Hand-over after the visit to the container terminal

The customer runs a port terminal and wants a driverless container carrier to shuttle between quay cranes and yard cranes. There is a crane at both ends of every trip. They would take 30 a year.

**Load.** 70 t in total: one 20, 30, 40 or 45 ft ISO 668 container of up to 36 t, or two 20 ft boxes of 35 t each. Crane drivers set boxes down up to 200 mm off line sideways, and not gently. The cranes want the load surface no higher than 1.9 m.

**Driving.** 6 m/s fully laden, and a laden start on a 2% drainage fall. A laden emergency stop from full speed must take no more than 10 m. It has to turn inside a swept radius of 13 m, run crabwise at 20 degrees, and work equally well in both directions. The paving has steps of 40 mm; all four corners must keep carrying on them.

**Size.** At most 17.5 m long, 3.5 m wide when running straight, and 30 t empty.

**Site.** Day and night, salt rain, -20 to 40 °C. There is a diesel pump but no charging point, and they refuel once in 24 hours. Fuel is their largest running cost, so braking energy shouldn't be thrown away. Engine trouble must not cost more than one shift. Position comes from transponders in the paving, read from 100 to 400 mm above them.

**Safety.** ISO 3691-4. A touch at either end must trip a stop below 250 N, and at 1 m/s the carrier must halt within the give of whatever was touched.

**Price.** Build cost below 450,000 euros.

**Our side.** We are a heavy-vehicle builder with machining, gear cutting, plate work, welding, painting and an electrical shop. Foundries, forges, rubber and plastics moulders, hydraulics and electronics houses all deliver to us.

## Design

**1. What the loads are**

Empty mass is budgeted at 26 t, so the laden carrier weighs 96 t and each of four wheels carries 235 kN. A 36 t box puts 88 kN on each corner fitting; two 35 t boxes put 86 kN on each of eight. A single 45 ft box that bears on its end fittings is worst for the frame's ends, the pair for its middle.

**2. A fixed trough, because a crane is always there**

Lifting tables would let the carrier set down its own load. With a crane at both ends they would only add height, mass and cost, so the deck is fixed. Ten seats of wear steel on rubber pads stand at 0, 2,926 and 5,992 mm from the middle. These serve all the box lengths: a 30 ft box stands 1.5 m off centre, and the end seats run on for the 45 ft box. The seats' tops are at 1,700 mm.

Sloping side guides leave 33 mm each side of a 2,438 mm box at the seats and open to 240 mm each side at the top. That catches the 200 mm error.

**3. Girders deep only where there is room**

Two plate girders stand 900 mm apart. Their webs are 923 mm deep between the axles and 273 mm over them, where the axles need the height. The 12 mm deck is their common top flange.

- Middle, two boxes: 343 kN × 4.4 m - 172 kN × 5.99 m = 479 kN m, or 44 MPa. A straight girder of the shallow section would see about 220 MPa.
- Over an axle, 45 ft box of 36 t: 177 kN × 2.37 m = 419 kN m, or 196 MPa. This is the weaker section, counted without the side guides, which are welded to the deck and stiffen it. S355 yields at 1.8 times that, so a hard landing that doubled the load on both end seats at once would need the guides' help. Their share must be calculated before release; if it is too small, the girders' end flanges must be thicker than 15 mm.

The deep bay also houses the fuel tank.

**4. Steering both axles at the wheels**

A turntable axle is simple, but at 35 degrees it would carry each wheel 1,250 × sin 35 = 717 mm fore and aft. With a kingpin 405 mm inboard of the tyre's middle, the wheel moves 232 mm, and the arch stays short. Both axles are the same and both steer.

With the inner wheels at 35 degrees the turning centre is 7.13 m from the carrier's centreline, and the bumper's corner sweeps 11.5 m.

One through-rod cylinder, 125/70 mm at 180 bar, gives 152 kN on a lever of 330 mm: 50 kN m. Turning both laden tyres at a standstill takes about 2 × 235 × 0.2 × 0.44 = 41 kN m, with an effective friction of 0.2 at 440 mm from the kingpin. At full lock the inner wheel's lever falls to about 270 mm; the two wheels together then get about 46 kN m, and the reserve is thin.

**5. Keeping four wheels on uneven paving**

Each axle hangs on a swing frame with a ball joint 1,800 mm inboard, a cross link for side force and four layered rubber springs. Hydraulic suspension would level the deck, but adds seals and valves to maintain.

The springs stand 450 mm off centre and the wheels 1,250 mm. Even if one side's springs bear everything, the lighter wheel keeps 64% of its share. A 40 mm step twists the axles by 0.9 degrees in all; the stops allow 2.1 degrees at each.

In an emergency stop each swing frame reacts 142 kN × 0.79 m = 112 kN m. Its two 200 × 100 × 16 mm tubes see about 165 MPa at the beam, push included.

**6. One motor an axle**

Four hub motors would need no differential, but double the motors and inverters. The price aim decides for one 120 kW water-cooled motor an axle, a 43:6 differential and a planetary stage of 4.67:1 in each hub. The whole ratio is 33.4, so 6 m/s means 2,430 rpm.

Rated torque of 15 kN m an axle gives 2 × 15 / 0.79 = 38 kN. A 2% fall with 1.5% rolling resistance needs 33 kN. The peak of 28 kN m gives 71 kN.

At the motor's peak each hub takes 14 kN m, and up to 20 kN m when the parking brake falls in, so each of four planets carries up to 20 / 4.67 / 4 / 0.036 = 30 kN at the sun. Hence teeth 75 mm wide.

**7. Diesel for the average, capacitors for the peaks**

Level running at 6 m/s takes 14 kN × 6 = 84 kW at the wheels; the generator set gives 152 kW. A laden stop frees 1.7 MJ. Six ultracapacitor modules in series, 10.5 F at 750 V, hold almost 3 MJ. A battery would hold more than the short trips need.

At full output, with a generator of about 93% efficiency, the engine burns 152 / 0.93 × 0.21 / 0.83 = 41 l/h, and about 965 of the tank's 1,000 l can be drawn. That lasts 23 hours at constant full output, or 24 hours at 147 kW. Trips with waits need less: even level running without a pause takes only 84 kW at the wheels.

Engine, generator, radiator and exhaust share one galvanised frame that slides out sideways after four M16 bolts and a coupling panel are undone and the panel's cables and hoses are drawn up through the roof. Repair then happens off the carrier.

**8. Stopping, and being touched**

Four wheel brakes of 36 kN m and two parking brakes of 1.2 kN m ahead of the 33.4:1 gearing give (144 + 80) / 0.79 = 284 kN, or 3.0 m/s². From 6 m/s that is 6.1 m, plus 1.2 m for an assumed 0.2 s delay.

A stiff bumper can't give way far enough. Each beam therefore rides on folding arms and two sprung push rods with 500 mm of stroke. One rod's pin runs in a slot, so either end yields alone. The two springs give about 160 N at the 15 mm trip point. The remaining 485 mm stop the carrier from 1.2 m/s; above that, laser scanners must act.

Stop buttons, bumper switches, scanners and remote stop share a two-channel loop through a bought safety controller.

**9. Housings, cables and hoses**

Drive, hydraulic and control cabinets hang on rubber mounts on one side; power pack and cooler take the other. Cables and hoses run in trays between the girders. The wheels' brake hoses and sensor leads come down the kingpins' axes, so steering doesn't stretch them. An antenna under each end is 210 mm above the ground.

**10. How it is made at 30 a year**

- Frame, guides, skirts and bumpers: laser-cut and folded S355, welded and painted. No press tools to pay off.
- Cabinets and doors: folded DC01, 2 and 3 mm, powder-coated.
- Yokes, knuckles, steering arms and hubs: sand-cast, then machined. At 120 of each a year a pattern pays; knuckles and steering arms have 1 degree of draft, and the knuckles' jaws 25 mm fillets.
- Gears, shafts and pins: turned, then hobbed or broached where toothed; gear teeth are hardened.
- Bought: engine set, motors, differentials, bearings, brakes, cylinders, rubber springs, tyres, converters, capacitors, sensors.

**11. Assembly and service**

1. Weld girders, cross members and trays, then deck, walls, guides, ends and skirts; paint.
2. Fit seats, lamps, antennas and tank.
3. Build each axle complete but for its wheels, raise it on its springs, pin the ball and cross link.
4. Hang the cabinets and the cooler and fit their units, most of them through the front.
5. Slide in the power pack.
6. Fit bumpers and wheels; fill, bleed, and test the stop loop.

Link pins and the kingpins' covers have grease nipples. Cabinet doors open outward.

**12. Check against the brief**

- 70 t and all box lengths: seats met; static girder stress met by calculation, 196 of 355 MPa. Fatigue is to be calculated and tested, and so is the deck under a 45 ft box's end fittings, which stand beyond the last gusset.
- Landing 200 mm off: met, 240 mm. Hard landings: open until the guides' share is known, then to be tested.
- Load surface: met, 1,700 mm.
- 6 m/s and a start on 2%: met by calculation, 38 kN against 33 kN.
- Laden stop: 7.3 m calculated, but it needs a grip of 0.30 on average and about 0.36 on the lighter, rear axle; to be tested in the wet.
- Swept radius: met, 11.5 m. Both directions: met.
- Crab at 20 degrees: met, but the steering linkage makes an axle's two wheels differ by about 2 degrees, so the tyres scrub.
- 40 mm step: met, 0.9 degrees of twist where each axle has 2.1.
- Length 15.88 m, width 3.10 m: met. At full lock the tyres stand out to about 1.8 m from the centreline. That is 0.25 m beyond the body, where no bumper guards a bystander's feet and the skirts hide them from the scanners at the ends. Before release, further scanners must watch both sides, over the strip that the tyres sweep and as far beyond it as the carrier moves sideways before it halts: 7.3 × sin 20 = 2.5 m when it crabs at full speed.
- Empty mass: 26 t budgeted; to be weighed.
- 24 hours' fuel: met by calculation, as the trips average less than the 147 kW that the tank allows.
- Braking energy: storage met, saving to be tested.
- Engine exchange in a shift: to be tested.
- Transponder height: met, 210 mm.
- Bumper: 160 N from springs; friction and the 1 m/s stop to be tested. ISO 3691-4 as a whole: to be assessed.
- Day and night: met, as transponders and laser scanners need no daylight. Salt and temperature: to be tested.
- 450,000 euros: not costed; a priced parts list must be drawn up before release. The fixed deck, single motors and folded plate keep the cost down.

A weak spot that stays open: little steering reserve at full lock when laden and standing, and that on an assumed friction. The torque must be measured on the terminal's paving; if it exceeds 46 kN m, a larger cylinder is needed. There is also little room above the tyres, which rules out deep tread.

I don't accept a tyre rating at 24 t and 6 m/s that is still unconfirmed, because an overloaded tyre can burst. Before release the supplier must confirm it in writing, or a stronger tyre of the same size must take its place; the arches have no room for a larger one. The model doesn't yet have the further side scanners, and still has the unconfirmed tyre.

design.py (build123d, millimetres) builds the pieces and their assembly, and ends with product, the parts list, where each made piece names the folder of its shop programs. Its other words: bodies: what moves as one, the first standing still; joins: how the copies of a body hold; joints: a tree, each at 0 in the pose drawn; stops: copies that meet at the end of a range; loops: pins that close a linkage; couples: gears, screws, belts and cables; rolls: how it runs on the floor; springs: their two ends; cables: drawn only; order: each copy with the way it comes from, and how far; show: about six seconds of the product at work; along: threaded on before the wire is fixed; slings: cloth or cord fast to two bodies; carries: the load of its use; yearly: how many are made in a year; spec: the ratings, loads, sizes and flows of such a product; drives: what moves each axis; tools: tool points with their payload. Part 1 of 7:

FILE: design.py
"""Driverless diesel-electric container carrier: x across, y along, end A at -y, the power pack on -x."""

import functools
import itertools
import math

from build123d import *


def sin(degrees):
    return math.sin(math.radians(degrees))


def cos(degrees):
    return math.cos(math.radians(degrees))


def tan(degrees):
    return math.tan(math.radians(degrees))


# ---------------------------------------------------------------- body
HALF_WIDTH, CORNER_Y = 1550, 7120
SILL, DECK, LEDGE, RAIL_TOP, TOP = 1410, 1650, 2040, 2160, 2170
AXLE_Y, AXLE_Z = 4400, 790
WALL_T, GUIDE_T, SKIRT_T, DECK_T = 8, 10, 10, 12  # plate thicknesses
WALL_IN, UNDER_DECK, DECK_HALF = HALF_WIDTH - WALL_T, DECK - DECK_T, 1260
ARCH_TOP, ARCH_HALF, ARCH_FLAT = 1665, 1000, 570
ARCH = [(AXLE_Y - ARCH_HALF, SILL), (AXLE_Y - ARCH_FLAT, ARCH_TOP), (AXLE_Y + ARCH_FLAT, ARCH_TOP), (AXLE_Y + ARCH_HALF, SILL)]
STEP_Y, STEP_W, STEP_H, STEP_PITCH, STEP_TOP = 6335, 550, 140, 240, 1805
STEP_TEETH, TOOTH_W, TOOTH_H, STEP_R, WALL_STEPS, SKIRT_STEPS = 17, 30, 10, 12, range(2), range(2, 7)
STEP_FRAME_W, STEP_FRAME_T, STEP_FRAME_GAP = 30, 6, 20  # flat bar round each opening, behind the plate
SKIRT_X, SKIRT_LOW, SKIRT_NEAR, SKIRT_FAR, SKIRT_KNEE, SKIRT_R, SKIRT_EDGE_W = 1500, 170, 5690, 7030, 1150, 180, 110
SKIRT_IN = SKIRT_X - SKIRT_T
SKIRT_EDGE = [(ARCH[3][0] + 20, SILL), (SKIRT_NEAR, SKIRT_KNEE), (SKIRT_NEAR, SKIRT_LOW)]
GUARD_W, GUARD_T, STILE_W, STILE_T = 584, 4, 150, 5  # a plate on two stiles behind the steps, with the toe room of ISO 2867
GUARDS = {"Wall": (WALL_IN, 1670, 480), "Skirt": (SKIRT_IN, 810, 1190)}  # the face that each stands on, its middle and its height
MARKER_Y, MARKER_Z, MARKER_PEG = 6015, 1315, 20
RAIL_LAP, RAIL_IN, GUIDE_FOOT = 40, 1470, 1240  # the guides stand 2500 apart at the seats, for an ISO 668 container of 2438
CAP_FROM, CAP_LOW, CAP_BEVEL = 6200, 2070, 60
SIGN_L, SIGN_LOW, SIGN_H, SIGN_T = 3398, 1450, 565, 2  # each side's strip is longer than the laser's table, so it is two sheets

# end panel: two flat flanks and a rolled middle
PANEL_LOW, FLANK_ANGLE, FLANK_END = 800, 16, 900
WALL_END = CORNER_Y - WALL_T * cos(FLANK_ANGLE)
PANEL_R = round(FLANK_END / sin(FLANK_ANGLE), -1)
PANEL_PEAK = CORNER_Y + HALF_WIDTH * tan(FLANK_ANGLE)
EAR_FOOT_X, EAR_TOP_X, EAR_FOOT_Y, EAR_TOP_Y = 920, 1050, 6940, 7090
LAMP_X, LAMP_Z, LAMP_D, LAMP_HOLE = (1160, 1297), 1230, 100, 96
STOP_X, STOP_Z, STOP_BOX, STOP_HOLES, STOP_LEAD = 1375, 1030, 85, 54, 115
TOW_Z, TOW_W, TOW_H, TOW_PIN_Y, TOW_PIN_D, TOW_PINS_APART, TOW_PLATE_Z, TOW_PLATE_T = 1537, 345, 100, 7395, 35, 76, 1440, 20

# girders and cross members
GIRDER_X, WEB_T, FLANGE_W, FLANGE_T, FLANGE_R = 450, 12, 200, 15, 45
GIRDER_LOW, GIRDER_HIGH, GIRDER_JOINT, FRAME_END = 715, 1365, 3700, 6860
GIRDER_EDGE = [(0, GIRDER_LOW), (2600, GIRDER_LOW), (3400, GIRDER_HIGH), (GIRDER_JOINT, GIRDER_HIGH)]
WEB_IN, WEB_OUT = GIRDER_X - WEB_T / 2, GIRDER_X + WEB_T / 2
SEAT_Y = (0, 2926, 5992)  # ISO 668 corner fittings: 5853, 8918 and 11985 apart
OUTRIGGER_Y = (150, 1500, *SEAT_Y[1:])
CROSS_Y, BULKHEAD_Y = (*OUTRIGGER_Y, 4000, AXLE_Y), 2480
OUTRIGGER_T, CROSS_T, BELLY_T, END_PLATE_T, END_PLATE_LOW = 20, 20, 10, 10, 250
BELLY_L, BELLY_TOP = ARCH[0][0] - 10, SILL + BELLY_T
DUCT_Z, DUCT_H, DUCT_X, DUCT_W, MIDDLE_DUCT_W, DUCT_R = 1510, 130, 250, 260, 170, 25
TRAY_Z, TRAY_T, TRAY_H, TRAY_PITCH, STRAP_HOLE, STRAP_HOLES_APART = DUCT_Z - DUCT_H / 2, 2, 40, 600, 16, 70
TRAYS = {  # the duct's width, the length, and where each begins
    "Side tray": (DUCT_W, 3400, [(-DUCT_X, 0), (DUCT_X, 0)]),
    "Axle tray": (DUCT_W, 700, [(-DUCT_X, 3970), (DUCT_X, 3970)]),
    "Middle tray": (MIDDLE_DUCT_W, 3100, [(0, 0), (0, 3500)]),
}
WEB_WINDOWS = ((565, 450), (1135, 450), (2060, 680))
BELLY_WINDOWS, BELLY_WINDOW_X, BELLY_WINDOW_W = ((830, 1060), (2215, 1070)), 1015, 490
DECK_PANEL = 2 * (FRAME_END - SEAT_Y[2])
SEAT_X, SEAT_W, SEAT_L, SEAT_T, PAD_T, SEAT_HOLES = 1130, 200, 700, 25, 25, (130, 620)  # ISO 1161 corner fittings, 2259 apart across
SEAT_TOP, END_SEAT_L = DECK + PAD_T + SEAT_T, 1260
SLEEVE_D, SLEEVE_WALL, SLEEVE_L, SLEEVE_HOLE, SEAT_GIVE = 22, 4, 43, 22.5, 4  # a seat sinks on its pad along the sleeves; the screws' heads lie that far under its face
BEARER_X, BEARER_L, RIB_T, BULKHEAD_RIB_W = 1090, 340, 20, 150
LOAD_SENSOR_AT, LOAD_SENSOR_H, STUD_D = (0, 500), 20, 24  # in the bay and axle decks, 30 under the seats
WHEEL_WINDOW_X, WHEEL_WINDOW_L = 960, 900  # the deck is open where a tyre rises at the roll stop
AERIAL_AT, AERIAL_D, AERIAL_H, AERIAL_BASE, WHIP_AT, WHIP_H = (-600, 7300), 38, 82, (180, 60, 20), (-340, 7300), 230
ANTENNA_Y, ANTENNA_BEAM_Z, ANTENNA_BEAM_W, ANTENNA_BEAM_H, ANTENNA_BEAM_T = 5875, 300, 300, 150, 6
NODE_Z, SCANNER_Z, RADIO_X, RADIO_Z = 1150, 335, 300, 990
END_WINDOW_X, END_WINDOW_Z, END_WINDOW_W, END_WINDOW_H = 900, 1130, 900, 440
LEAD_WAY_X, LEAD_WAY_Z = -490, 590

# ---------------------------------------------------------------- bumper
BUMPER_Z, BUMPER_H, BUMPER_T, BUMPER_DEEP = 562, 255, 4, 115
BUMPER_Y, BUMPER_KINK, BUMPER_HALF, BUMPER_TIP = 7940, 560, 1480, 7680
ARM_X, ARM_ROOT_Y, ARM_TIP_Y, ARM_KNEE_X, ARM_W, ARM_PIN_D, ARM_PLAY = 1120, 6960, 7710, 850, 60, 25, 1
ARM_KNEE_Y = (ARM_ROOT_Y + ARM_TIP_Y) / 2
ARM_L = math.hypot(ARM_X - ARM_KNEE_X, ARM_KNEE_Y - ARM_ROOT_Y)
ARM_INNER_H = BUMPER_H - 2 * (BUMPER_T + ARM_PLAY)
ARM_WEB_BACK, ARM_PLATE_BACK = 35, 50  # how far an arm's web and the plate that closes it stop short of the pins
ARM_KNEE_OPEN = 130  # the root arm is open so far from the knee: the tip arm folds into it
ROPE_D, ROPE_AT, ROPE_ROOT, EYE_R, EYE_HOLE, EYE_RISE = 4, (880, 7780), (900, 860), 12, 10, 14
FLAP_W, FLAP_T, FLAP_BANDS = 80, 2, 3  # each side flap is three bands of elastic webbing, which the beam's springs keep taut
FLAP_PAD_W, FLAP_PAD_T, FLAP_CLAMP_W, FLAP_CLAMP_T = 50, 8, 30, 4
FLAP_X, FLAP_Z = BUMPER_HALF - BUMPER_T - FLAP_PAD_T, [(k - (FLAP_BANDS - 1) / 2) * FLAP_W for k in range(FLAP_BANDS)]
FLAP_ENDS = (FRAME_END + END_PLATE_T + FLAP_PAD_W / 2, BUMPER_TIP - BUMPER_DEEP + BUMPER_T + FLAP_PAD_W / 2)  # clamped behind the skirt, and behind the beam's end face
BUMPER_STROKE, PUSH_X, PUSH_D, PUSH_WALL, PUSH_TAIL = 500, 1270, 40, 2, 35  # the beam folds back until it is flush with the nose
PUSH_SLOT, PUSH_PLAY = 52, 0.6  # one rod's pin runs in a slot, so that either end of the beam gives way alone
BUMP_STOP_D, BUMP_STOP_L = 80, 230  # rubber, on each rod: it meets the end plate at the end of the stroke
COLLAR_D, COLLAR_L, COLLAR_LAND, COLLAR_NOSE_D, COLLAR_PIN = 70, 56, 24, 52, 8
ROD_BUSH_HOLE, ROD_BUSH_L, ROD_BUSH_FLANGE_D, ROD_BUSH_FLANGE_T = 50, 9, 64, 3
CAGE_L, CAGE_W, CAGE_H, CAGE_T, CAGE_HOLES = 950, 100, 110, 8, (200, 60)
PUSH_SPRING_D, PUSH_SPRING_WIRE, PUSH_SPRING_COILS, PUSH_SPRING_FREE = 52, 3.5, 54, 1180  # 75 N fitted, 200 N at the stop: the beam trips under the 250 N of ISO 3691-4
PUSH_SPRING_L = CAGE_L - CAGE_T - COLLAR_L - 2 * ROD_BUSH_FLANGE_T
COLLAR_TIP = COLLAR_L - COLLAR_LAND / 2
SWITCH_D, SWITCH_BACK = 18, ROD_BUSH_FLANGE_T + COLLAR_TIP  # it sees the collar's land at rest, and opens after 15 of stroke
COLLAR_Y = (FRAME_END - SWITCH_BACK, FRAME_END + END_PLATE_T + BUMPER_STROKE + BUMP_STOP_L + COLLAR_LAND / 2)
PUSH_FROM, PUSH_PIN_Y = FRAME_END - CAGE_L - PUSH_TAIL, COLLAR_Y[1] + COLLAR_TIP + (ARM_PIN_D + 0.5) / 2  # the beam's pin bears on the outer collar's nose, and that on the bump stop

# ---------------------------------------------------------------- axle module, from the axle's middle, +y toward the carrier's middle
KINGPIN_X, STEER, STEER_OUTER, BEAM_END = 845, 35, 30, 655  # the inner and the outer wheel of a bend
BEAM_HALF_W, BEAM_WEB_T, BEAM_FLANGE_T, BEAM_FLANGE_W, BEAM_R = 120, 20, 25, 260, 200
BEAM_EDGE = [(-BEAM_END, 130), (-290, 130), (-90, 220), (90, 220), (290, 130), (BEAM_END, 130)]
BEAM_TOP = BEAM_EDGE[0][1] + BEAM_FLANGE_T
DIFF_BORE, DIFF_PCD, DIFF_BOLTS, DIFF_FLANGE_T, DIFF_RATIO, DOME_D, DOME_T = 370, 400, 12, 20, 43 / 6, 323.9, 7
CARRIER_RING_D, CARRIER_RING_T, DIFF_SPIGOT, LEVEL_PLUG_AT = 436, 20, 14, (400, -50)
SADDLE_T, SADDLE_FROM, SADDLE_TO, STOOL_TO, SPRING_Y, SPRING_D, SPIGOT_D = 25, -240, 455, 345, 120, 220, 25
SADDLE_W, GUSSET_APART, GUSSET_LOW = 220, 140, -110
STOOL_H, SPRING_LAYERS, BEAM_RIB_H, BEAM_RIB_HOLE = 150, 11, 260, 100
SADDLE_TOP, STOOL_LOW = BEAM_TOP + SADDLE_T, GIRDER_HIGH - FLANGE_T - STOOL_H - AXLE_Z
CHECK_Y, CHECK_D, CHECK_NECK, CHECK_HOLE, CHECK_GAP, WASHER_T = 290, 80, 36, 56, 18, 8
BALL_Y, SWING_X, SWING_W, SWING_H, SWING_WALL, SWING_END = 1800, 280, 100, 200, 16, 1480  # hollow section to EN 10210, bevelled and welded through
CROSS_LINK_Y, CROSS_LINK_Z, CROSS_LINK_T = AXLE_Y - CROSS_Y[-2], 210, 30
ROD_END_REACH, ROD_END_D, ROD_END_T, NOSE_D = 69, 100, 35, 110  # weld-on rod end GF 40 DO
GUSSET_TOE, GUSSET_RISE = 15, 45
PIN_D, PIN_PLAY, LUG_T, LUG_GAP, LUG_R, BALL_SHIM = 40, 0.12, 20, 41, 55, (40, 50, 1)  # the shims are picked to suit each fork as welded
PIN_GRIP = LUG_GAP + 2 * LUG_T
HEAVE = math.degrees(CHECK_GAP / (BALL_Y - CHECK_Y + CHECK_D / 2))
ROLL = math.degrees(CHECK_GAP / (GIRDER_X + CHECK_D / 2)) - 0.02
MOTOR_Y, MOTOR_PLATE_T, MOTOR_D, MOTOR_L, MOTOR_PILOT, MOTOR_PCD, MOTOR_BOLTS = 785, 25, 400, 560, 250, 350, 8
PINION_FACE, PARK_D, PARK_T, CARDAN_END, CARDAN_D, CARDAN_T, CARDAN_PCD, CARDAN_BOLTS = 430, 300, 15, 715, 165, 12, 135, 6
PARK_PAD_Y, PARK_PAD_T, PARK_BOLT_X, PARK_BOLT_Z = 365, 20, 40, -135
CARDAN_PILOT, CARDAN_RECESS = 90, 3  # centring spigot of an ISO 7646 flange
STEER_ARM, ARM_SPLAY = 340, 95  # the arms splay outward, for Ackermann steering about the carrier's middle
RAM_Y, RAM_EYE_X, RAM_HALF, RAM_D, RAM_BORE, RAM_ROD, RAM_FOOT_X, RAM_FOOT_T = 295, 520, 280, 150, 125, 70, 245, 25
RAM_STROKE, RAM_PISTON_L, RAM_EYE_REACH, RAM_FOOT_H = 380, 70, 47, 264  # the ends of the stroke are the steering's stops
RAM_HOLES = [(sx * RAM_FOOT_X + dx, z) for sx in (-1, 1) for dx in (-30, 30) for z in (-115, 115)]
TIE_L, TIE_W, TIE_WEB_L = math.hypot(KINGPIN_X + ARM_SPLAY - RAM_EYE_X, STEER_ARM - RAM_Y), 90, 130

# wheel end, from the kingpin's middle: X along the kingpin, Z out along the spindle
TYRE_D, TYRE_W, TYRE_Z, LUGS = 2 * AXLE_Z, 500, 405, 32  # 18.00-25, 1615 across when free, drawn at its rolling diameter under load
BEAD_D, RIM_W, RIM_FLANGE_D, RIM_FLANGE_T, RIM_BORE, RIM_DISC_T = 635, 330, 762, 25, 600, 16  # rim 13.00-25/2.5
YOKE_HALF, YOKE_R, YOKE_THROAT, YOKE_GAP, YOKE_CHAMFER, YOKE_FILLET = 165, 110, -100, 84, 10, 50
YOKE_BACK = BEAM_END - KINGPIN_X
KING_BEARING, WHEEL_BEARING, YOKE_BEARING, SPINDLE_BEARING = (120, 200, 62), (170, 260, 57), (55, 100, 25), (80, 100, 30)  # 33124, 32034 X, 2211 and RNA 4914
KING_SEAL, YOKE_SEAL, SPINDLE_SEAL = (160, 200, 15), (55, 100, 10), (80, 100, 10)  # DIN 3760 shaft seals
KNUCKLE_PART, KNUCKLE_FACE, KNUCKLE_HALF, KNUCKLE_W, KNUCKLE_GAP, KNUCKLE_PAD, DRAFT = 122, 190, 249, 310, 169, 243, 1
KNUCKLE_BACK, KNUCKLE_TOP, JAW_R, JAW_FILLET, BELL_HOLE = KNUCKLE_PART - 2, KNUCKLE_FACE - 4, 135, 25, 120
CHEEK_Z, CHEEK_ANGLE = 40, 50  # the knuckle's cheeks wrap round the yoke as far as full lock lets them
KNUCKLE_EAR, EAR_BACK, CALIPER_FACE, CALIPER_FROM = 198, 100, 147, 158
KING_TAP, ARM_TAP, SPINDLE_TAP, BOSS_FILLET = 30, 32, 38, 3
KING_D, KING_COLLAR_T, KING_CAP_T, KING_PCD, KING_BOLTS, SHIM_T = 120, 24, 32, 235, 12, 1  # the shims set the bearings
ARM_T, ARM_BUSH, ARM_EYE_R, ARM_FLAT, ARM_ROOT_T = 40, (40, 44, 40), 45, 90, 72
ARM_PAD, ARM_FOOT_Z, ARM_FOOT_L, ARM_FOOT_W, ARM_FOOT_T, DOWEL_D, DOWEL_L = 165, 112, 270, 136, 32, 20, 40
CALIPER_HOLES, SENSOR_HOLES, SENSOR_THREAD = [(x, 178) for x in range(-125, 126, 50)], [(90, 135), (-90, 135)], 25
SENSOR_TAIL, SENSOR_OUTLET = 18, 13  # the wheel sensor's lead leaves sideways, clear of the yoke at full lock
ENCODER_X, ENCODER_H, ENCODER_HOLES, ENCODER_FOOT, BRACKET_T = 355, 55, 44, -174, 6
SPINDLE_PILOT, SPINDLE_D, SPINDLE_FLANGE, SPINDLE_PCD, SPINDLE_BOLTS, SPINDLE_BORE, SEAL_LAND = 150, 295, 218, 255, 16, 60, 200
SPINDLE_FROM, SPINDLE_TO, SPINDLE_THREAD, NUT_D, NUT_H = 180, 460, 120, 155, 20
JOURNAL_TO = SPINDLE_FROM + SPINDLE_BEARING[2] + SPINDLE_SEAL[2] + 2
SPLINE, SPLINE_FROM, SPLINE_TO = (3, 45), 372, 437  # module and teeth
INNER_BEARING_Z, HUB_FROM, HUB_FACE, HUB_SPIGOT = 262, 245, 430, 12
HUB_D, HUB_FLANGE_D, HUB_FLANGE_T, WHEEL_PCD, WHEEL_BOLTS = 350, 485, 36, 440, 16
DISC_D, DISC_BORE, DISC_T, DISC_PCD, DISC_BOLTS = 490, 280, 25, 316, 20
DRUM_D, DRUM_BORE, DRUM_TO, COVER_T, COVER_PCD, COVER_BOLTS, COVER_BOSS_D, COVER_BOSS_H = 380, 326, 555, 22, 354, 20, 130, 6
MODULE, PRESSURE_ANGLE, SUN_TEETH, PLANET_TEETH, RING_TEETH, PLANETS, BACKLASH = 4, 25, 18, 24, 66, 4, 0.2
PLANET_R, HUB_RATIO = MODULE * (SUN_TEETH + PLANET_TEETH) / 2, 1 + RING_TEETH / SUN_TEETH
RING_D, RING_FROM, RING_PLATE_T, RING_PCD, RING_SCREWS, RING_TAP = 320, 460, 15, 294, 18, 17.5
RING_NOSE_D, RING_NOSE_L, RING_GROOVE_D = 300, 12, 306  # the ring's outer end runs in a groove of the cover, inside its spigot
GEAR_W, NEEDLES, THRUST_WASHER, END_PLAY, PLANET_PIN_IN, PLANET_PIN_TIP = 75, (50, 62, 75), (50.2, 78, 2), 0.25, 16, 40
COVER_FLOOR = DRUM_TO  # the gears reach into pockets of the cover, as deep as its spigot
GEAR_TO = COVER_FLOOR - THRUST_WASHER[2] - END_PLAY
PLANET_CAGE_D, PLANET_CAGE_BORE, PLANET_CAGE_T, PLANET_POCKET, SUN_POCKET = 250, 90, 13, 110, 160
OIL_PLUG_R, VALVE_L = 136, 110
SUN_SPLINE, SUN_FROM, SUN_SPLINE_TO, SUN_NECK_L, SUN_TAPER_L, SUN_BLEND = (2.5, 21), 145, 205, 30, 25, 40
LEAD_IN, CUP_PRESS, BUSH_PRESS, RACE_PRESS, SPIGOT_PLAY = 1, 0.08, 0.06, 0.04, 0.16
NIPPLE_THREAD, NIPPLE_L, GREASE_WAY, KING_NIPPLE = 10, 6, 8, (0, 70)  # DIN 71412 M10 x 1
CORD, GROOVE_W, GROOVE_DEEP = 3.5, 5, 2.8  # O-ring

# ---------------------------------------------------------------- housings under the deck: X along the front, Y into the housing, Z up
ROOF, SHEET_T, LIP_LOW, LIP_HIGH, POST_W, POST_D, SHELF_Z, SHELF_FRONT = 1300, 3, 80, 120, 70, 40, 563, 75
SHELF_LIP, SHELF_RETURN, CASE_R, MULLION_W, MULLION_T, CLINCH_D = 50, 30, 5, 140, 6, 8.7
DOOR_SEAL_W, DOOR_SEAL_H, DOOR_SEAL_IN = 25, 28, (4, 35)  # foam, squeezed from 28 to 18 on the lips and 21 on the posts
DOOR_T, DOOR_DEEP, DOOR_LOW, DOOR_H, LATCH_IN, LATCH_D, HINGE_D, HINGE_L, HINGES = 2, 20, 30, 930, (55, 23), 20, 16, 100, (-300, 300)
GROMMET_Y, GROMMET_HOLE, GROMMET_BORE = 530, 90, 74
HANGER_T, HANGER_H, HANGER_W, MOUNT_IN, MOUNT_HOLES, MOUNT_PLATE_T = 6, 100, 110, 65, 150, 10
BAY_X = [-410 + 290 * k for k in range(6)]
HOUSINGS = {
    # front x, middle y, length, depth, height; hanger: middle, length, slots, mounts apart; posts; mullions; doors: left, width, hand; cable holes
    "Drive": dict(x=1430, y=-1455, l=2510, d=830, h=1020, hanger=(230, 1330, 6, 1560), posts=[-618], mullions=[387], doors=[(-1222, 590, 1), (-605, 990, 1), (389, 833, -1)], grommets=[BAY_X[0], *BAY_X[2:]]),
    "Hydraulic": dict(x=1430, y=430, l=760, d=830, h=1020, hanger=(0, 400, 3, 600), posts=[], mullions=[], doors=[(-347, 694, 1)], grommets=[-20, 110, 240]),
    "Control": dict(x=1430, y=1945, l=1610, d=830, h=1020, hanger=(0, 1100, 5, 1330), posts=[], mullions=[0], doors=[(-772, 770, 1), (2, 770, -1)], grommets=[-100, 50, 200, 350]),
    "Cooler": dict(x=-1290, y=-1865, l=1070, d=690, h=1070, hanger=(0, 680, 4, 830), posts=[], mullions=[], doors=[], grommets=[-20, 110, 240]),
}
SCREEN_AT, SCREEN_W, SCREEN_H, BUTTON_Z, BUTTON_PITCH = (0, 290), 340, 255, 20, 75
FAN_AT, FAN_W = (190, 830), 250
DRIVE_FANS, DRIVE_FAN_Z, OUTLET_Z = (-560, 170, 900), 300, 860  # in the back: the air passes the capacitors, then rises in front of the shelf
DOOR_SWITCHES = [(x, SHELF_Z - SHELF_LIP / 2) for x in (-690, 210, 570)]  # one behind each door of the drive cabinet
HOOD_W, HOOD_H, HOOD_DEEP, HOOD_LOW, HOOD_FLANGE, SLATS, SLAT_PITCH = 910, 950, 190, 25, 75, 18, 51
HOOD_SCREWS = [(sx * (HOOD_W / 2 + 45), z) for sx in (-1, 1) for z in (HOOD_LOW + 13, HOOD_LOW + HOOD_H - 13)]
BOARD_L, BOARD_W, BOARD_T, BOARD_HOLES, BOARD_AT, STANDOFF, STANDOFF_D = 100, 70, 1.6, (90, 60), (-560, 200), 15, 4.2
BOARD_PLUGS = {"supply": (-32, 22), "safety": (-8, 22), "controller": (22, 22)}
SAFETY_PORTS = {"board": -70, "loop A": -35, "loop B": 0, "contactor": 35, "brakes": 70}  # along the safety controller's top
BUS_Y, BUS_W, BUS_T, BUS_POST = (200, 300), 40, 8, 20

# power pack
PACK_X, PACK_Y, PACK_LOW, PACK_L, PACK_D, PACK_H = -1460, 900, 200, 4000, 880, 1150
PACK_TUBE, PACK_RAIL_H, PACK_WALL, PACK_MID_POST, PACK_FLOOR_T, PACK_FOOT = 100, 120, 6, -625, 6, 15
ZINC_VENT, ZINC_VENT_IN = 25, 25  # each closed tube vents and drains at both ends in the zinc bath
PACK_DOOR_W, PACK_DOOR_LOW, PACK_DOOR_H, PACK_HINGES = 1240, 80, 990, (-400, 0, 400)
PACK_DOORS = [(-1908, PACK_DOOR_W, 1), (-580, PACK_DOOR_W, 1), (668, PACK_DOOR_W, -1)]
PACK_CROSS_X = (-1950, -1150, -100, 900, 1950)
PACK_ROOF_LOW, PACK_ROOF_TOP, PACK_ROOF_R, PACK_ROOF_SCREWS = 1122, 1192, 10, (-1700, 0, 1700)
RUNNER_T, RUNNER_OUT, RUNNER_BOLTS, LEDGE_T = 20, 90, 640, 10
HANDLE_IN, HANDLE_L = 85, 150
GENSET_X, GENSET_FEET, BUFFER_D, BUFFER_H, FOOT_T = -620, (1300, 540), 100, 60, 20
PACK_FLOOR = PACK_TUBE + PACK_FLOOR_T
EXHAUST_AT, EXHAUST_D = (1400, 620), 76
SHIELD_FROM, SHIELD_TO, SHIELD_Y, SHIELD_H = 300, 1470, 428, 780
VENT, VENT_PITCH = (305, 38), (320, 48)

# fuel tank, 1000 l to the filler
TANK_W, TANK_L, TANK_LOW, TANK_H, TANK_T, TANK_BAFFLES, TANK_BOLT_X, TANK_BOLT_Y = 660, 2060, 390, 850, 4, (-320, 320), 400, (-800, -270, 270, 800)
FILLER_AT, FILLER_Z, FILLER_D, FILLER_TILT, FILLER_FALL = (1370, 900), 1270, 60, 25, 90
TANK_Y, NECK_X, NECK_OUT, NECK_IN, NECK_BEAD = -400, 200, 55, 10, 2  # the neck is on the tank's end, where its hose clamp is reached from below
SENDER_Y, DRAIN_Y, PLUG_D, BOSS_D, BOSS_H = -200, 600, 24, 50, 16
SENDER_D, SENDER_H, SENDER_DROP_X = 90, 40, 100  # its hoses and lead come down between the trays

# bought units: length, width, height, their tapped holes' pitches, thread
UNITS = {
    "Capacitor module": (265, 619, 425, 200, 540, 10),
    "Converter": (240, 500, 260, 180, 420, 10),
    "Contactor box": (420, 500, 280, 340, 420, 10),
    "Battery charger": (360, 450, 200, 280, 380, 10),
    "Pump unit": (560, 640, 420, 480, 560, 10),
    "Valve block": (420, 200, 160, 340, 140, 10),
    "Accumulator": (170, 170, 330, 110, 0, 10),
    "Battery": (275, 520, 240, 200, 440, 10),
    "Fuse box": (260, 300, 140, 200, 0, 10),
    "Controller": (240, 300, 110, 180, 0, 10),
    "Safety controller": (200, 130, 110, 140, 0, 10),
    "Cooler core": (860, 130, 820, 740, 0, 10),
    "Coolant pump": (240, 200, 260, 180, 0, 10),
    "Fan inverter": (540, 340, 110, 440, 240, 10),
    "Brake resistor": (560, 410, 190, 440, 300, 10),
    "Radiator": (170, 676, 940, 0, 560, 10),
    "Silencer": (820, 320, 420, 600, 0, 10),
    "Air filter": (460, 300, 420, 300, 0, 10),
    "Fire bottle": (220, 220, 640, 140, 0, 10),
    "Pack socket": (260, 220, 900, 180, 0, 10),
    "Antenna": (1200, 400, 90, 1000, 160, 10),
    "Scanner": (160, 150, 150, 100, 0, 10),
    "Node": (360, 240, 90, 300, 0, 10),
    "Radio": (200, 140, 70, 140, 0, 10),
    "Horn": (140, 140, 70, 80, 0, 10),
    "Fuel filler": (140, 140, 200, 90, 0, 10),
}
STANDING = {  # what stands on each floor and shelf
    "Drive floor": [*(("Capacitor module", x, 410) for x in BAY_X), ("Battery charger", -920, 400)],
    "Drive shelf": [*(("Converter", x, 340) for x in BAY_X), ("Contactor box", -920, 340)],
    "Hydraulic floor": [("Pump unit", 0, 440)],
    "Hydraulic shelf": [*(("Accumulator", x, 200) for x in (-200, 0, 200)), ("Valve block", 90, GROMMET_Y)],
    "Control floor": [("Battery", -200, 420), ("Battery", 200, 420), ("Fuse box", -560, 330)],
    "Control shelf": [*(("Controller", x, 300) for x in (-290, -10, 270, 550)), ("Safety controller", -580, 400)],
    "Cooler floor": [("Cooler core", 0, 120), ("Coolant pump", 110, GROMMET_Y)],
    "Cooler end": [("Fan inverter", 360, 790), ("Brake resistor", 310, 265)],
    "Pack floor": [("Radiator", -1813, 440), ("Silencer", 790, 620), ("Air filter", 650, 250), ("Fire bottle", 1700, 220), ("Pack socket", 1700, 560)],  # the radiator fills the frame's end
}

# ISO 668 container 1AA, the load
BOX_L, BOX_W, BOX_H, BOX_Y, FITTING, RIB_PITCH, RIB_DEEP = 12192, 2438, 2591, -180, (162, 178, 118), 278, 36

# screws, class 10.9 from M10 up and set with thread locker, which also seals those that reach the oil: thread pitch, clearance hole, across flats and height of a hexagon head, height of a nut
PITCH = {3: 0.5, 5: 0.8, 6: 1, 8: 1.25, 10: 1.5, 12: 1.75, 16: 2, 20: 2.5, 24: 3}
CLEAR = {3: 3.4, 5: 5.5, 6: 6.6, 8: 9, 10: 11, 12: 13.5, 16: 17.5, 20: 22, 24: 26}
HEXAGON = {5: (8, 3.5, 4.7), 6: (10, 4, 5.2), 8: (13, 5.3, 6.8), 10: (16, 6.4, 8.4), 12: (18, 7.5, 10.8), 16: (24, 10, 14.8), 20: (30, 12.5, 18), 24: (36, 15, 21.5)}
TAP_DRILL = {3: 2.5, 5: 4.2, 6: 5, 8: 6.8, 10: 8.5, 12: 10.2, 16: 14, 20: 17.5, 24: 21}
SUNK_HEAD = 2.24

BASED = (Align.CENTER, Align.CENTER, Align.MIN)
HUNG = (Align.CENTER, Align.CENTER, Align.MAX)
CUT = Mode.SUBTRACT


# ---------------------------------------------------------------- sketches and places that many pieces share

def outline(*corners):
    """A polygon; a third number rounds that corner."""
    with BuildSketch() as sketch:
        Polygon(*[c[:2] for c in corners], align=None)
        for corner in corners:
            if len(corner) > 2 and corner[2]:
                fillet(sketch.vertices().sort_by_distance((*corner[:2], 0))[0], corner[2])
    return sketch.sketch


def strip(points, t, radius):
    """The section of bent sheet: one face runs through the points, the metal lies to their left; radius is the bends' inner one."""
    points = [Vector(p) for p in points]
    lefts = [Vector(a.Y - b.Y, b.X - a.X).normalized() for a, b in zip(points, points[1:])]
    near, far = [], []
    for point, a, b in zip(points, [lefts[0], *lefts], [*lefts, lefts[-1]]):
        turn, across = a.cross(b).Z, point + (a + b) * (t / (1 + a.dot(b)))
        near.append((point.X, point.Y, (radius + t * (turn > 0)) * (abs(turn) > 1e-9)))
        far.append((across.X, across.Y, (radius + t * (turn < 0)) * (abs(turn) > 1e-9)))
    return outline(*near, *far[::-1])


def box_section(w, h, wall):
    with BuildSketch() as sketch:
        RectangleRounded(w, h, 2 * wall)
        RectangleRounded(w - 2 * wall, h - 2 * wall, wall, mode=CUT)
    return sketch.sketch


def rounded_hull(centre, radius, *corners):
    """A lug: a round end about the centre, and straight sides to the corners of its root; a third number rounds a corner between them."""
    def touch(corner, side):
        reach = Vector(corner) - Vector(centre)
        angle = math.degrees(math.atan2(reach.Y, reach.X) + side * math.acos(radius / reach.length))
        return centre[0] + radius * cos(angle), centre[1] + radius * sin(angle)

    start, end = touch(corners[0], -1), touch(corners[-1], 1)
    with BuildSketch() as sketch:
        with BuildLine():
            Polyline(start, *[c[:2] for c in corners], end)
            TangentArc(end, start, tangent=Vector(end) - Vector(corners[-1]))
        make_face()
        for x, y, rounding in (c for c in corners if len(c) > 2):
            fillet(sketch.vertices().sort_by_distance((x, y, 0))[0], rounding)
    return sketch.sketch


def half_section(points):
    """(radius, z) points as a sketch to revolve about Z."""
    return Plane.XZ * outline(*points)


def flank_angles(teeth, radii, backlash, pressure_angle):
    """Half an involute tooth's angle at each radius, in modules."""
    involute = lambda angle: math.tan(angle) - angle
    base = teeth / 2 * cos(pressure_angle)
    return [math.degrees((math.pi / 2 - backlash) / teeth + involute(math.radians(pressure_angle)) - involute(math.acos(min(base / r, 1)))) for r in radii]


def polar(radius, angle):
    return radius * cos(angle), radius * sin(angle)


def gear(module, teeth, backlash, pressure_angle=20):
    """A hobbed wheel's outline, with a tooth on +X."""
    root, tip = teeth / 2 - 1.25, teeth / 2 + 1
    start = max(teeth / 2 * cos(pressure_angle), root + 0.35)
    radii = [start + (tip - start) * k / 4 for k in range(5)]
    halves = flank_angles(teeth, radii, backlash / module, pressure_angle)
    foot = halves[0] + (180 / teeth - halves[0]) * (0.9 if pressure_angle > 20 else 0.6)  # a larger pressure angle leaves a nearly round root
    with BuildLine() as tooth:
        rise, fall = ([polar(r * module, side * a) for r, a in zip(radii, halves)] for side in (-1, 1))
        for flank, side in ((rise, -1), (fall, 1)):
            Spline(*flank)
            ThreePointArc(flank[0], polar((root + 0.3 * (start - root)) * module, side * (halves[0] + 0.25 * (foot - halves[0]))), polar(root * module, side * foot))
        ThreePointArc(rise[-1], polar(tip * module, 0), fall[-1])
        ThreePointArc(*(polar(root * module, a) for a in (foot, 180 / teeth, 360 / teeth - foot)))
    with BuildSketch() as sketch:
        make_face([edge.rotate(Axis.Z, 360 * k / teeth) for k in range(teeth) for edge in tooth.edges()])
    return sketch.sketch


def broach_outline(module, teeth, play, inner, turn=0, pressure_angle=20):
    """The corners of the broach for inner teeth; inner: how far their tips reach inside the pitch circle, in modules."""
    radii = [teeth / 2 + r for r in (-inner - 0.1, -0.3, 0.45, 1.25)]
    halves = flank_angles(teeth, radii, -play / module, pressure_angle)
    tooth = [*zip(radii, (-a for a in halves)), *zip(radii[::-1], halves[::-1])]
    return [polar(r * module, turn + 360 * k / teeth + a) for k in range(teeth) for r, a in tooth]


def bored(d, depth, both=False):
    """A bore under z = 0 with its lead-in."""
    r = d / 2
    foot = [(r, LEAD_IN - depth), (r + LEAD_IN, -depth)] if both else [(r, -depth)]
    with BuildPart() as bore:
        revolve(half_section([(0, 0), (r + LEAD_IN, 0), (r, -LEAD_IN), *foot, (0, -depth)]), Axis.Z)
    return bore.part


def circle(d, count, start=0):
    return [polar(d / 2, start + 360 * k / count) for k in range(count)]


def grid(dx, dy, x=0, y=0):
    return sorted({(x + sx * dx / 2, y + sy * dy / 2) for sx in (-1, 1) for sy in (-1, 1)})


def frame(origin, u, v):
    """The place whose X and Y lie along u and v."""
    return Location(Plane(origin, x_dir=u, z_dir=Vector(u).cross(Vector(v))))


def mirrored(origin, u, v, sides=(-1, 1), ends=(-1, 1)):
    """A flat or straight piece's places on both sides and at both ends: it is turned over, not mirrored."""
    return [frame(*((sx * a, sy * b, c) for a, b, c in (origin, u, v))) for sy in ends for sx in sides]


def spots(points, z=0, down=False):
    """Places on a face at z, their Z pointing up or down."""
    return [Pos(x, y, z) * Rot(180 * down, 0, 0) for x, y in points]


def point(place, *at):
    return tuple((place * Pos(*at)).position)


def way(place, *along):
    return tuple(round(v, 6) + 0.0 for v in (place * Pos(*along)).position - place.position)


@functools.cache
def blind_thread(size, depth):
    """A tapped blind hole under z = 0, with the drill's run-out."""
    r, floor = TAP_DRILL[size] / 2, -depth - 2 * PITCH[size]
    with BuildPart() as hole:
        revolve(half_section([(0, 0), (size / 2, 0), (size / 2, -depth), (r, -depth), (r, floor), (0, floor - 0.6 * r)]), Axis.Z)
    return hole.part


X, Y, Z, ORIGIN = (1, 0, 0), (0, 1, 0), (0, 0, 1), (0, 0, 0)
HERE, HALF_TURN = Location(), Rot(0, 0, 180)
ENDS = [HALF_TURN, HERE]
AXLES = [end * Pos(0, AXLE_Y, AXLE_Z) * HALF_TURN for end in ENDS]
SIDES = [Pos(side * KINGPIN_X, 0, 0) * Rot(0, side * 90, 0) for side in (-1, 1)]
CORNERS = [axle * side for axle in AXLES for side in SIDES]
KING_ENDS = [Rot(0, side * 90, 0) for side in (1, -1)]
INBOARD = Rot(-90, 0, 0)
HOUSING_AT = {name: frame((h["x"], h["y"], ROOF - h["h"]), (0, math.copysign(1, h["x"]), 0), (-math.copysign(1, h["x"]), 0, 0)) for name, h in HOUSINGS.items()}
PACK_AT = frame((PACK_X, PACK_Y, PACK_LOW), (0, -1, 0), X)


def flank_y(x):
    """Where the end panel's inner face lies."""
    return WALL_END + (HALF_WIDTH - WALL_T * sin(FLANK_ANGLE) - abs(x)) * tan(FLANK_ANGLE)


def on_flank(x, z):
    """A place on the outer face of the end panel at +y: Z outward, Y up."""
    side = math.copysign(1, x)
    return frame((x, CORNER_Y + (HALF_WIDTH - abs(x)) * tan(FLANK_ANGLE), z), (-cos(FLANK_ANGLE), side * sin(FLANK_ANGLE), 0), Z)


def guide_x(z):
    """Where the side guide's back face lies."""
    return GUIDE_FOOT + (z - DECK) * (RAIL_IN - GUIDE_FOOT) / (RAIL_TOP - WALL_T - DECK)


def unit_holes(name, x=0, y=0):
    return grid(*UNITS[name][3:5], x, y)


def standing_holes(where):
    return [hole for name, x, y in STANDING[where] for hole in unit_holes(name, x, y)]


def mount_spots(name):
    h = HOUSINGS[name]
    return grid(h["hanger"][3], h["d"] - 2 * MOUNT_IN, h["hanger"][0], h["d"] / 2)


def latch_spots(doors, low, high):
    """(X, Z) of the two latches by each door's free edge."""
    return [(left + width / 2 + hand * (width / 2 - LATCH_IN[0]), z) for left, width, hand in doors for z in (low + LATCH_IN[1], low + high - LATCH_IN[1])]


# ---------------------------------------------------------------- frame: plates are sketched in the carrier's heights and stations

def make_deck_panel(length, taps, thread):
    with BuildPart() as panel:
        with BuildSketch():
            Rectangle(2 * DECK_HALF, length)
            with Locations(*taps):
                Circle(thread / 2, mode=CUT)
        extrude(amount=-DECK_T)
    return panel.part


SEAT_SCREWS = [hole for side in (-1, 1) for hole in grid(*SEAT_HOLES, side * SEAT_X)]
AXLE_DECK_Y = (SEAT_Y[1] + SEAT_Y[2]) / 2


def make_seat_deck():
    return make_deck_panel(DECK_PANEL, SEAT_SCREWS, 12)


def make_bay_deck():
    return make_deck_panel(SEAT_Y[1] - DECK_PANEL, [LOAD_SENSOR_AT], STUD_D)


def make_axle_deck():
    with BuildPart() as deck:
        add(make_deck_panel(SEAT_Y[2] - SEAT_Y[1] - DECK_PANEL, [LOAD_SENSOR_AT], STUD_D))
        with BuildSketch(), Locations(*grid(2 * DECK_HALF, 0, 0, AXLE_Y - AXLE_DECK_Y)):
            RectangleRounded(2 * (DECK_HALF - WHEEL_WINDOW_X), WHEEL_WINDOW_L, 100)
        extrude(amount=-DECK_T, mode=CUT)
    return deck.part


def nose_outline(half, start):
    """From a station to the end panel's inner face."""
    return outline((-half, start), (half, start), (half, flank_y(half)), (0, flank_y(0), PANEL_R), (-half, flank_y(half)))


def make_nose_deck():
    with BuildPart() as deck:
        with BuildSketch():
            add(nose_outline(DECK_HALF, FRAME_END))
            with Locations(AERIAL_AT, WHIP_AT):
                Circle(STUD_D / 2, mode=CUT)
        extrude(amount=-DECK_T)
    return deck.part


def make_tow_plate():
    with BuildPart() as plate:
        with BuildSketch():
            add(nose_outline(DECK_HALF, FRAME_END + END_PLATE_T))
            Rectangle(2 * WEB_OUT, 2 * PANEL_PEAK, mode=Mode.INTERSECT)
        extrude(amount=-TOW_PLATE_T)
    return plate.part


def make_tow_pin():
    with BuildPart() as pin:
        Cylinder(TOW_PIN_D / 2, UNDER_DECK - TOW_PLATE_Z, align=BASED)
    return pin.part


def make_middle_web():
    low, knee, shoulder, joint = GIRDER_EDGE
    with BuildPart() as web:
        with BuildSketch():
            add(outline(low, (*knee, FLANGE_R), (*shoulder, FLANGE_R + FLANGE_T), joint, (GIRDER_JOINT, UNDER_DECK), (0, UNDER_DECK)))
            for y, length in WEB_WINDOWS:  # cable ways
                with Locations((y, DUCT_Z)):
                    RectangleRounded(length, DUCT_H + 30, 40, mode=CUT)
            with Locations((FILLER_AT[1], FILLER_Z - FILLER_FALL + 10)):  # the filler hose's way
                Circle(FILLER_D / 2 + 25, mode=CUT)
        extrude(amount=WEB_T / 2, both=True)
    return web.part


def make_end_web():
    with BuildPart() as web:
        extrude(outline(GIRDER_EDGE[-1], (FRAME_END, GIRDER_HIGH), (FRAME_END, UNDER_DECK), (GIRDER_JOINT, UNDER_DECK)), WEB_T / 2, both=True)
    return web.part


TANK_TAPS = [(abs(TANK_Y + y), z) for y in TANK_BOLT_Y for z in (TANK_BOLT_X - GIRDER_X, GIRDER_X - TANK_BOLT_X)]

def make_middle_flange():
    with BuildPart() as flange:
        extrude(strip(GIRDER_EDGE[::-1], FLANGE_T, FLANGE_R), FLANGE_W / 2, both=True)
        with Locations(*[Pos(y, GIRDER_LOW, z) * INBOARD for y, z in TANK_TAPS]):
            Cylinder(6, FLANGE_T, align=HUNG, mode=CUT)
    return flange.part


def make_end_flange():
    with BuildPart() as flange:
        Box(FLANGE_W, FRAME_END - GIRDER_JOINT, FLANGE_T)
    return flange.part


def cross_plate(low):
    """A plate between the girders' webs, with three cable ducts."""
    with BuildSketch() as sketch:
        add(outline((-WEB_IN, low), (WEB_IN, low), (WEB_IN, UNDER_DECK), (-WEB_IN, UNDER_DECK)))
        with Locations((-DUCT_X, DUCT_Z), (DUCT_X, DUCT_Z)):
            RectangleRounded(DUCT_W, DUCT_H, DUCT_R, mode=CUT)
        with Locations((0, DUCT_Z)):
            RectangleRounded(MIDDLE_DUCT_W, DUCT_H, DUCT_R, mode=CUT)
    return sketch.sketch


def make_cross_member():
    with BuildPart() as member:
        extrude(cross_plate(GIRDER_HIGH), CROSS_T / 2, both=True)
    return member.part


def make_bulkhead():
    with BuildPart() as bulkhead:
        with BuildSketch():
            add(cross_plate(GIRDER_LOW))
            with GridLocations(2 * DUCT_X, 0, 2, 1), Locations((0, 1100)):
                SlotOverall(420, 220, rotation=90, mode=CUT)
        extrude(amount=CROSS_T / 2, both=True)
    return bulkhead.part


def make_bulkhead_rib():
    """Behind the swing frame's ball: it leads the axle's push and pull into the girders."""
    with BuildPart() as rib:
        Box(2 * WEB_IN, BULKHEAD_RIB_W, RIB_T)
    return rib.part


def tray_size(name):
    duct, length, _ = TRAYS[name]
    return duct - 2 * DUCT_R, length


def strap_holes(length):
    return [at for x in range(TRAY_PITCH, length, TRAY_PITCH) for at in grid(0, STRAP_HOLES_APART, x)]


def make_tray(name):
    """A roll-formed channel that carries cables and hoses over the ducts' edges; they are strapped through its holes."""
    width, length = tray_size(name)
    with BuildPart() as tray:
        with BuildSketch(Plane.YZ):
            Rectangle(width, TRAY_H, align=(Align.CENTER, Align.MIN))
            with Locations((0, TRAY_T)):
                Rectangle(width - 2 * TRAY_T, TRAY_H, align=(Align.CENTER, Align.MIN), mode=CUT)
        extrude(amount=length)
        with Locations(*strap_holes(length)):
            Cylinder(STRAP_HOLE / 2, 4 * TRAY_T, mode=CUT)
    return tray.part


def make_side_tray():
    return make_tray("Side tray")


def make_axle_tray():
    return make_tray("Axle tray")


def make_middle_tray():
    return make_tray("Middle tray")


def make_seat_bearer():
    """A gusset from an outrigger, under the deck where a seat lies."""
    with BuildPart() as bearer:
        extrude(outline((0, BELLY_TOP), (60, BELLY_TOP), (BEARER_L, UNDER_DECK - 40), (BEARER_L, UNDER_DECK), (0, UNDER_DECK)), RIB_T / 2, both=True)
    return bearer.part


def make_middle_bearer():
    with BuildPart() as bearer:
        Box(2 * OUTRIGGER_Y[0] - OUTRIGGER_T, UNDER_DECK - BELLY_TOP, RIB_T)
    return bearer.part


def make_outrigger():
    top = LEDGE - RAIL_LAP - 10
    heel = DECK + (DECK_HALF - GUIDE_FOOT) / (guide_x(DECK + 1) - GUIDE_FOOT)
    with BuildPart() as rigger:
        with BuildSketch():
            add(outline((WEB_OUT, BELLY_TOP), (WALL_IN, BELLY_TOP), (WALL_IN, top), (guide_x(top), top), (DECK_HALF, heel), (DECK_HALF, UNDER_DECK), (WEB_OUT, UNDER_DECK)))
            with Locations((1420, 1700)):  # vents the side box
                Circle(50, mode=CUT)
        extrude(amount=OUTRIGGER_T / 2, both=True)
    return rigger.part


MOUNT_PLACES = [HOUSING_AT[name] * Pos(x, y, h["h"] + HANGER_T) for name, h in HOUSINGS.items() for x, y in mount_spots(name)]


def belly_taps(side, end):
    """The tapped holes for the housings' mounts in one quarter of the belly."""
    holes = [point(place, dx, 0, 0)[:2] for place in MOUNT_PLACES for dx in (-MOUNT_HOLES / 2, MOUNT_HOLES / 2)]
    return [(x, y) for x, y in holes if x * side > 0 and y * end > 0]


def make_belly_plate(side, end):
    with BuildPart() as plate:
        with BuildSketch():
            add(outline(*[(side * x, end * y) for x, y in ((WEB_OUT, 0), (WALL_IN, 0), (WALL_IN, BELLY_L), (WEB_OUT, BELLY_L))]))
            for y, length in BELLY_WINDOWS:
                with Locations((side * (BELLY_WINDOW_X - 60 * (side < 0)), end * y)):
                    RectangleRounded(BELLY_WINDOW_W - 120 * (side < 0), length, 60, mode=CUT)
            for at in belly_taps(side, end):
                with Locations(at):
                    Circle(5, mode=CUT)
            if side > 0 and end > 0:
                with Locations(*unit_holes("Fuel filler", *FILLER_AT)):
                    Circle(5, mode=CUT)
        extrude(amount=BELLY_T)
    return plate.part


def make_cooler_belly():
    return make_belly_plate(-1, -1)


def make_pack_belly():
    return make_belly_plate(-1, 1)


def make_drive_belly():
    return make_belly_plate(1, -1)


def make_control_belly():
    return make_belly_plate(1, 1)


def make_corner_plate():
    near = ARCH[3][0] + 10
    with BuildPart() as plate:
        with BuildSketch():
            add(outline((WEB_OUT, near), (WALL_IN, near), (WALL_IN, flank_y(WALL_IN)), (SKIRT_IN, flank_y(SKIRT_IN)), (SKIRT_IN, FRAME_END), (WEB_OUT, FRAME_END)))
            for y, length in ((5700, 340), (6480, 660)):
                with Locations((940, y)):
                    RectangleRounded(680, length, 60, mode=CUT)
        extrude(amount=BELLY_T / 2, both=True)
    return plate.part


CAGE_SCREWS = [hole for side in (-1, 1) for hole in grid(*CAGE_HOLES, side * PUSH_X, BUMPER_Z)]


def make_end_plate():
    units = [*unit_holes("Node", 0, NODE_Z), *unit_holes("Scanner", 0, SCANNER_Z), *unit_holes("Radio", -RADIO_X, RADIO_Z), *unit_holes("Horn", RADIO_X, RADIO_Z)]
    with BuildPart() as plate:
        with BuildSketch():
            add(outline((-SKIRT_IN, END_PLATE_LOW), (SKIRT_IN, END_PLATE_LOW), (SKIRT_IN, UNDER_DECK), (-SKIRT_IN, UNDER_DECK)))
            with Locations((-END_WINDOW_X, END_WINDOW_Z), (END_WINDOW_X, END_WINDOW_Z)):
                RectangleRounded(END_WINDOW_W, END_WINDOW_H, 80, mode=CUT)
            with Locations((LEAD_WAY_X, LEAD_WAY_Z)):  # the scanner's lead passes here
                SlotOverall(110, 60, mode=CUT)
            for holes, d in ((grid(2 * PUSH_X, 0, 0, BUMPER_Z), ROD_BUSH_HOLE), (CAGE_SCREWS, 10), (units, CLEAR[10])):
                with Locations(*holes):
                    Circle(d / 2, mode=CUT)
        extrude(amount=END_PLATE_T / 2, both=True)
    return plate.part


def step_openings(steps):
    """The rungs' openings, each with a toothed tread."""
    half, run = STEP_W / 2, STEP_TEETH * TOOTH_W / 2
    teeth = [(-run + k * TOOTH_W / 2, -STEP_H / 2 + TOOTH_H * (k % 2)) for k in range(2 * STEP_TEETH + 1)]
    opening = outline((-half, -STEP_H / 2, STEP_R), *teeth, (half, -STEP_H / 2, STEP_R), (half, STEP_H / 2, STEP_R), (-half, STEP_H / 2, STEP_R))
    return [Pos(STEP_Y, STEP_TOP - k * STEP_PITCH) * opening for k in steps]


def make_step_frame():
    """Lines an opening: it widens the tread, and gives the hand a round edge. Its ends lie at the top."""
    with BuildPart() as lining:
        with BuildSketch():
            RectangleRounded(STEP_W + 2 * STEP_FRAME_T, STEP_H + 2 * STEP_FRAME_T, STEP_R + STEP_FRAME_T)
            RectangleRounded(STEP_W, STEP_H, STEP_R, mode=CUT)
            Rectangle(STEP_FRAME_GAP, STEP_H, align=(Align.CENTER, Align.MIN), mode=CUT)
        extrude(amount=STEP_FRAME_W / 2, both=True)
    return lining.part


def make_step_guard(name):
    """Keeps boots from the wiring and the bumper's rods; the room before it drains at its open foot."""
    with BuildPart() as guard:
        with BuildSketch():
            Rectangle(GUARD_W, GUARDS[name][2])
        extrude(amount=GUARD_T / 2, both=True)
    return guard.part


def make_stile(name):
    with BuildPart() as stile:
        with BuildSketch():
            Rectangle(STILE_W, STILE_T)
        extrude(amount=GUARDS[name][2] / 2, both=True)
    return stile.part


def make_wall_stile():
    return make_stile("Wall")


def make_skirt_stile():
    return make_stile("Skirt")


def make_wall_guard():
    return make_step_guard("Wall")


def make_skirt_guard():
    return make_step_guard("Skirt")


def make_middle_wall():
    with BuildPart() as wall:
        extrude(outline((0, SILL), ARCH[0], (ARCH[0][0], LEDGE), (0, LEDGE)), WALL_T / 2, both=True)
    return wall.part


def make_arch_wall():
    with BuildPart() as wall:
        with BuildSketch():
            add(outline(ARCH[0], (*ARCH[1], 20), (*ARCH[2], 20), ARCH[3], (WALL_END, SILL), (WALL_END, LEDGE), (ARCH[0][0], LEDGE)))
            add(step_openings(WALL_STEPS), mode=CUT)
        extrude(amount=WALL_T / 2, both=True)
    return wall.part


def make_arch_liner():
    with BuildPart() as liner:
        extrude(strip(ARCH, WALL_T, 20), (WALL_IN - DECK_HALF) / 2, both=True)
    return liner.part


def make_top_rail():
    with BuildPart() as rail:
        extrude(strip([(WALL_IN, LEDGE - RAIL_LAP), (WALL_IN, RAIL_TOP), (RAIL_IN, RAIL_TOP)], WALL_T, 12), WALL_END / 4, both=True)
    return rail.part


def make_corner_cap():
    half = (WALL_END - CAP_FROM) / 2
    with BuildPart() as cap:
        extrude(strip([(RAIL_IN, RAIL_TOP), (WALL_IN, RAIL_TOP), (WALL_IN, CAP_LOW)], WALL_T, 12 + WALL_T), half, both=True)
        chamfer(cap.edges().group_by(Axis.Y)[0].sort_by(Axis.Z)[-1], CAP_BEVEL)
    return cap.part


def make_mirrored_cap():
    with BuildPart() as cap:
        add(make_corner_cap())
        mirror(about=Plane.XY, mode=Mode.REPLACE)
    return cap.part


GUIDE_UP = Vector(RAIL_IN - GUIDE_FOOT, 0, RAIL_TOP - WALL_T - DECK)
GUIDE_OUT = Vector(-GUIDE_UP.Z, 0, GUIDE_UP.X).normalized()


def make_side_guide():
    with BuildPart() as guide:
        Box(WALL_END / 2, GUIDE_UP.length, GUIDE_T, align=(Align.CENTER, Align.MIN, Align.CENTER))
    return guide.part


def make_skirt():
    top, knee, toe = SKIRT_EDGE
    nose = flank_y(SKIRT_X)
    with BuildPart() as skirt:
        with BuildSketch():
            add(outline(top, (*knee, SKIRT_R), (*toe, SKIRT_R), (SKIRT_FAR, SKIRT_LOW, 40), (SKIRT_FAR, PANEL_LOW, 25), (nose, PANEL_LOW), (nose, SILL)))
            add(step_openings(SKIRT_STEPS), mode=CUT)
            with Locations((MARKER_Y, MARKER_Z)):
                Circle(MARKER_PEG / 2, mode=CUT)
        extrude(amount=SKIRT_T / 2, both=True)
    return skirt.part


def make_skirt_edge():
    """Stiffens the skirt round its edge by the wheel."""
    top, knee, toe = (Vector(p) for p in SKIRT_EDGE)
    start = top + (knee - top).normalized() * WALL_T * (knee - top).X / (top - knee).Y
    with BuildPart() as edge:
        extrude(strip([start, knee, toe, toe + (SKIRT_R + 200, 0)], WALL_T, SKIRT_R - WALL_T), SKIRT_EDGE_W / 2, both=True)
    return edge.part


def make_end_panel():
    along = lambda x: x / cos(FLANK_ANGLE)
    with BuildPart() as panel:
        extrude(Plane.XY.offset(PANEL_LOW) * strip([(HALF_WIDTH, CORNER_Y), (0, PANEL_PEAK), (-HALF_WIDTH, CORNER_Y)], WALL_T, PANEL_R), TOP - PANEL_LOW)
        with Locations((0, PANEL_PEAK, DECK)):
            Box(2 * EAR_FOOT_X - 10, 1000, TOP - DECK, align=BASED, mode=CUT)
        for side in (-1, 1):
            with BuildSketch(Plane(on_flank(side * EAR_FOOT_X, DECK))):
                add(outline((0, 0), (-side * along(EAR_TOP_X - EAR_FOOT_X), TOP - DECK), (side * 50, TOP - DECK), (side * 50, 0)))
            extrude(amount=2 * WALL_T, both=True, mode=CUT)
            with BuildSketch(Plane(on_flank(side * (SKIRT_X + WALL_T * sin(FLANK_ANGLE)), PANEL_LOW))):
                add(outline((0, 0), (-side * 100, 0), (-side * 100, SILL - PANEL_LOW), (0, SILL - PANEL_LOW)))
            extrude(amount=2 * WALL_T, both=True, mode=CUT)
            with Locations(*[on_flank(side * x, LAMP_Z) for x in LAMP_X]):
                Cylinder(LAMP_HOLE / 2, 4 * WALL_T, mode=CUT)
            with Locations(on_flank(side * STOP_X, STOP_Z)):
                with Locations(*grid(0, STOP_HOLES)):
                    Cylinder(CLEAR[6] / 2, 4 * WALL_T, mode=CUT)
                with Locations((0, -STOP_LEAD)):
                    Cylinder(9, 4 * WALL_T, mode=CUT)
        nose = flank_y(0) - PANEL_R * (1 / cos(FLANK_ANGLE) - 1)
        for reach in (-50, 50):  # the towing opening, square to the rolled face
            with BuildSketch(Plane.XZ.offset(-nose - reach)), Locations((0, TOW_Z)):
                SlotOverall(TOW_W * (1 + reach / PANEL_R), TOW_H)
        loft(mode=CUT)
    return panel.part


# the ear that guides a 45 ft container's end: the inner faces of its cheek, ramp and lid meet in these corners
EAR_TOP = TOP - WALL_T
EAR_LEAN = (EAR_TOP_X - EAR_FOOT_X) / (TOP - DECK)
ear_x = lambda z: EAR_FOOT_X + WALL_T + (z - DECK) * EAR_LEAN
ear_y = lambda z: EAR_FOOT_Y + (z - DECK) * (EAR_TOP_Y - EAR_FOOT_Y) / (EAR_TOP - DECK)
guide_face = lambda z: guide_x(z) + GUIDE_T / GUIDE_OUT.X
EAR_CHEEK = [(ear_x(DECK), ear_y(DECK), DECK), (ear_x(DECK), flank_y(ear_x(DECK)), DECK), (ear_x(EAR_TOP), flank_y(ear_x(EAR_TOP)), EAR_TOP), (ear_x(EAR_TOP), ear_y(EAR_TOP), EAR_TOP)]
EAR_RAMP = [(guide_face(DECK), ear_y(DECK), DECK), EAR_CHEEK[0], EAR_CHEEK[3], (guide_face(EAR_TOP), ear_y(EAR_TOP), EAR_TOP)]
EAR_LID = [EAR_CHEEK[3], EAR_CHEEK[2], (RAIL_IN, flank_y(RAIL_IN), EAR_TOP), (RAIL_IN, ear_y(EAR_TOP), EAR_TOP)]


def ear_plane(corners):
    """The middle plane of the plate that lies outside these corners."""
    a, b, c = (Vector(p) for p in corners[:3])
    normal = (c - a).cross(b - a).normalized()
    return Plane(a + normal * WALL_T / 2, x_dir=b - a, z_dir=normal)


def make_ear_plate(corners):
    with BuildPart() as plate:
        extrude(outline(*[tuple(ear_plane(corners).to_local_coords(Vector(p)))[:2] for p in corners]), WALL_T / 2, both=True)
    return plate.part


def make_ear_cheek():
    return make_ear_plate(EAR_CHEEK)


def make_ear_ramp():
    return make_ear_plate(EAR_RAMP)


def make_ear_lid():
    return make_ear_plate(EAR_LID)
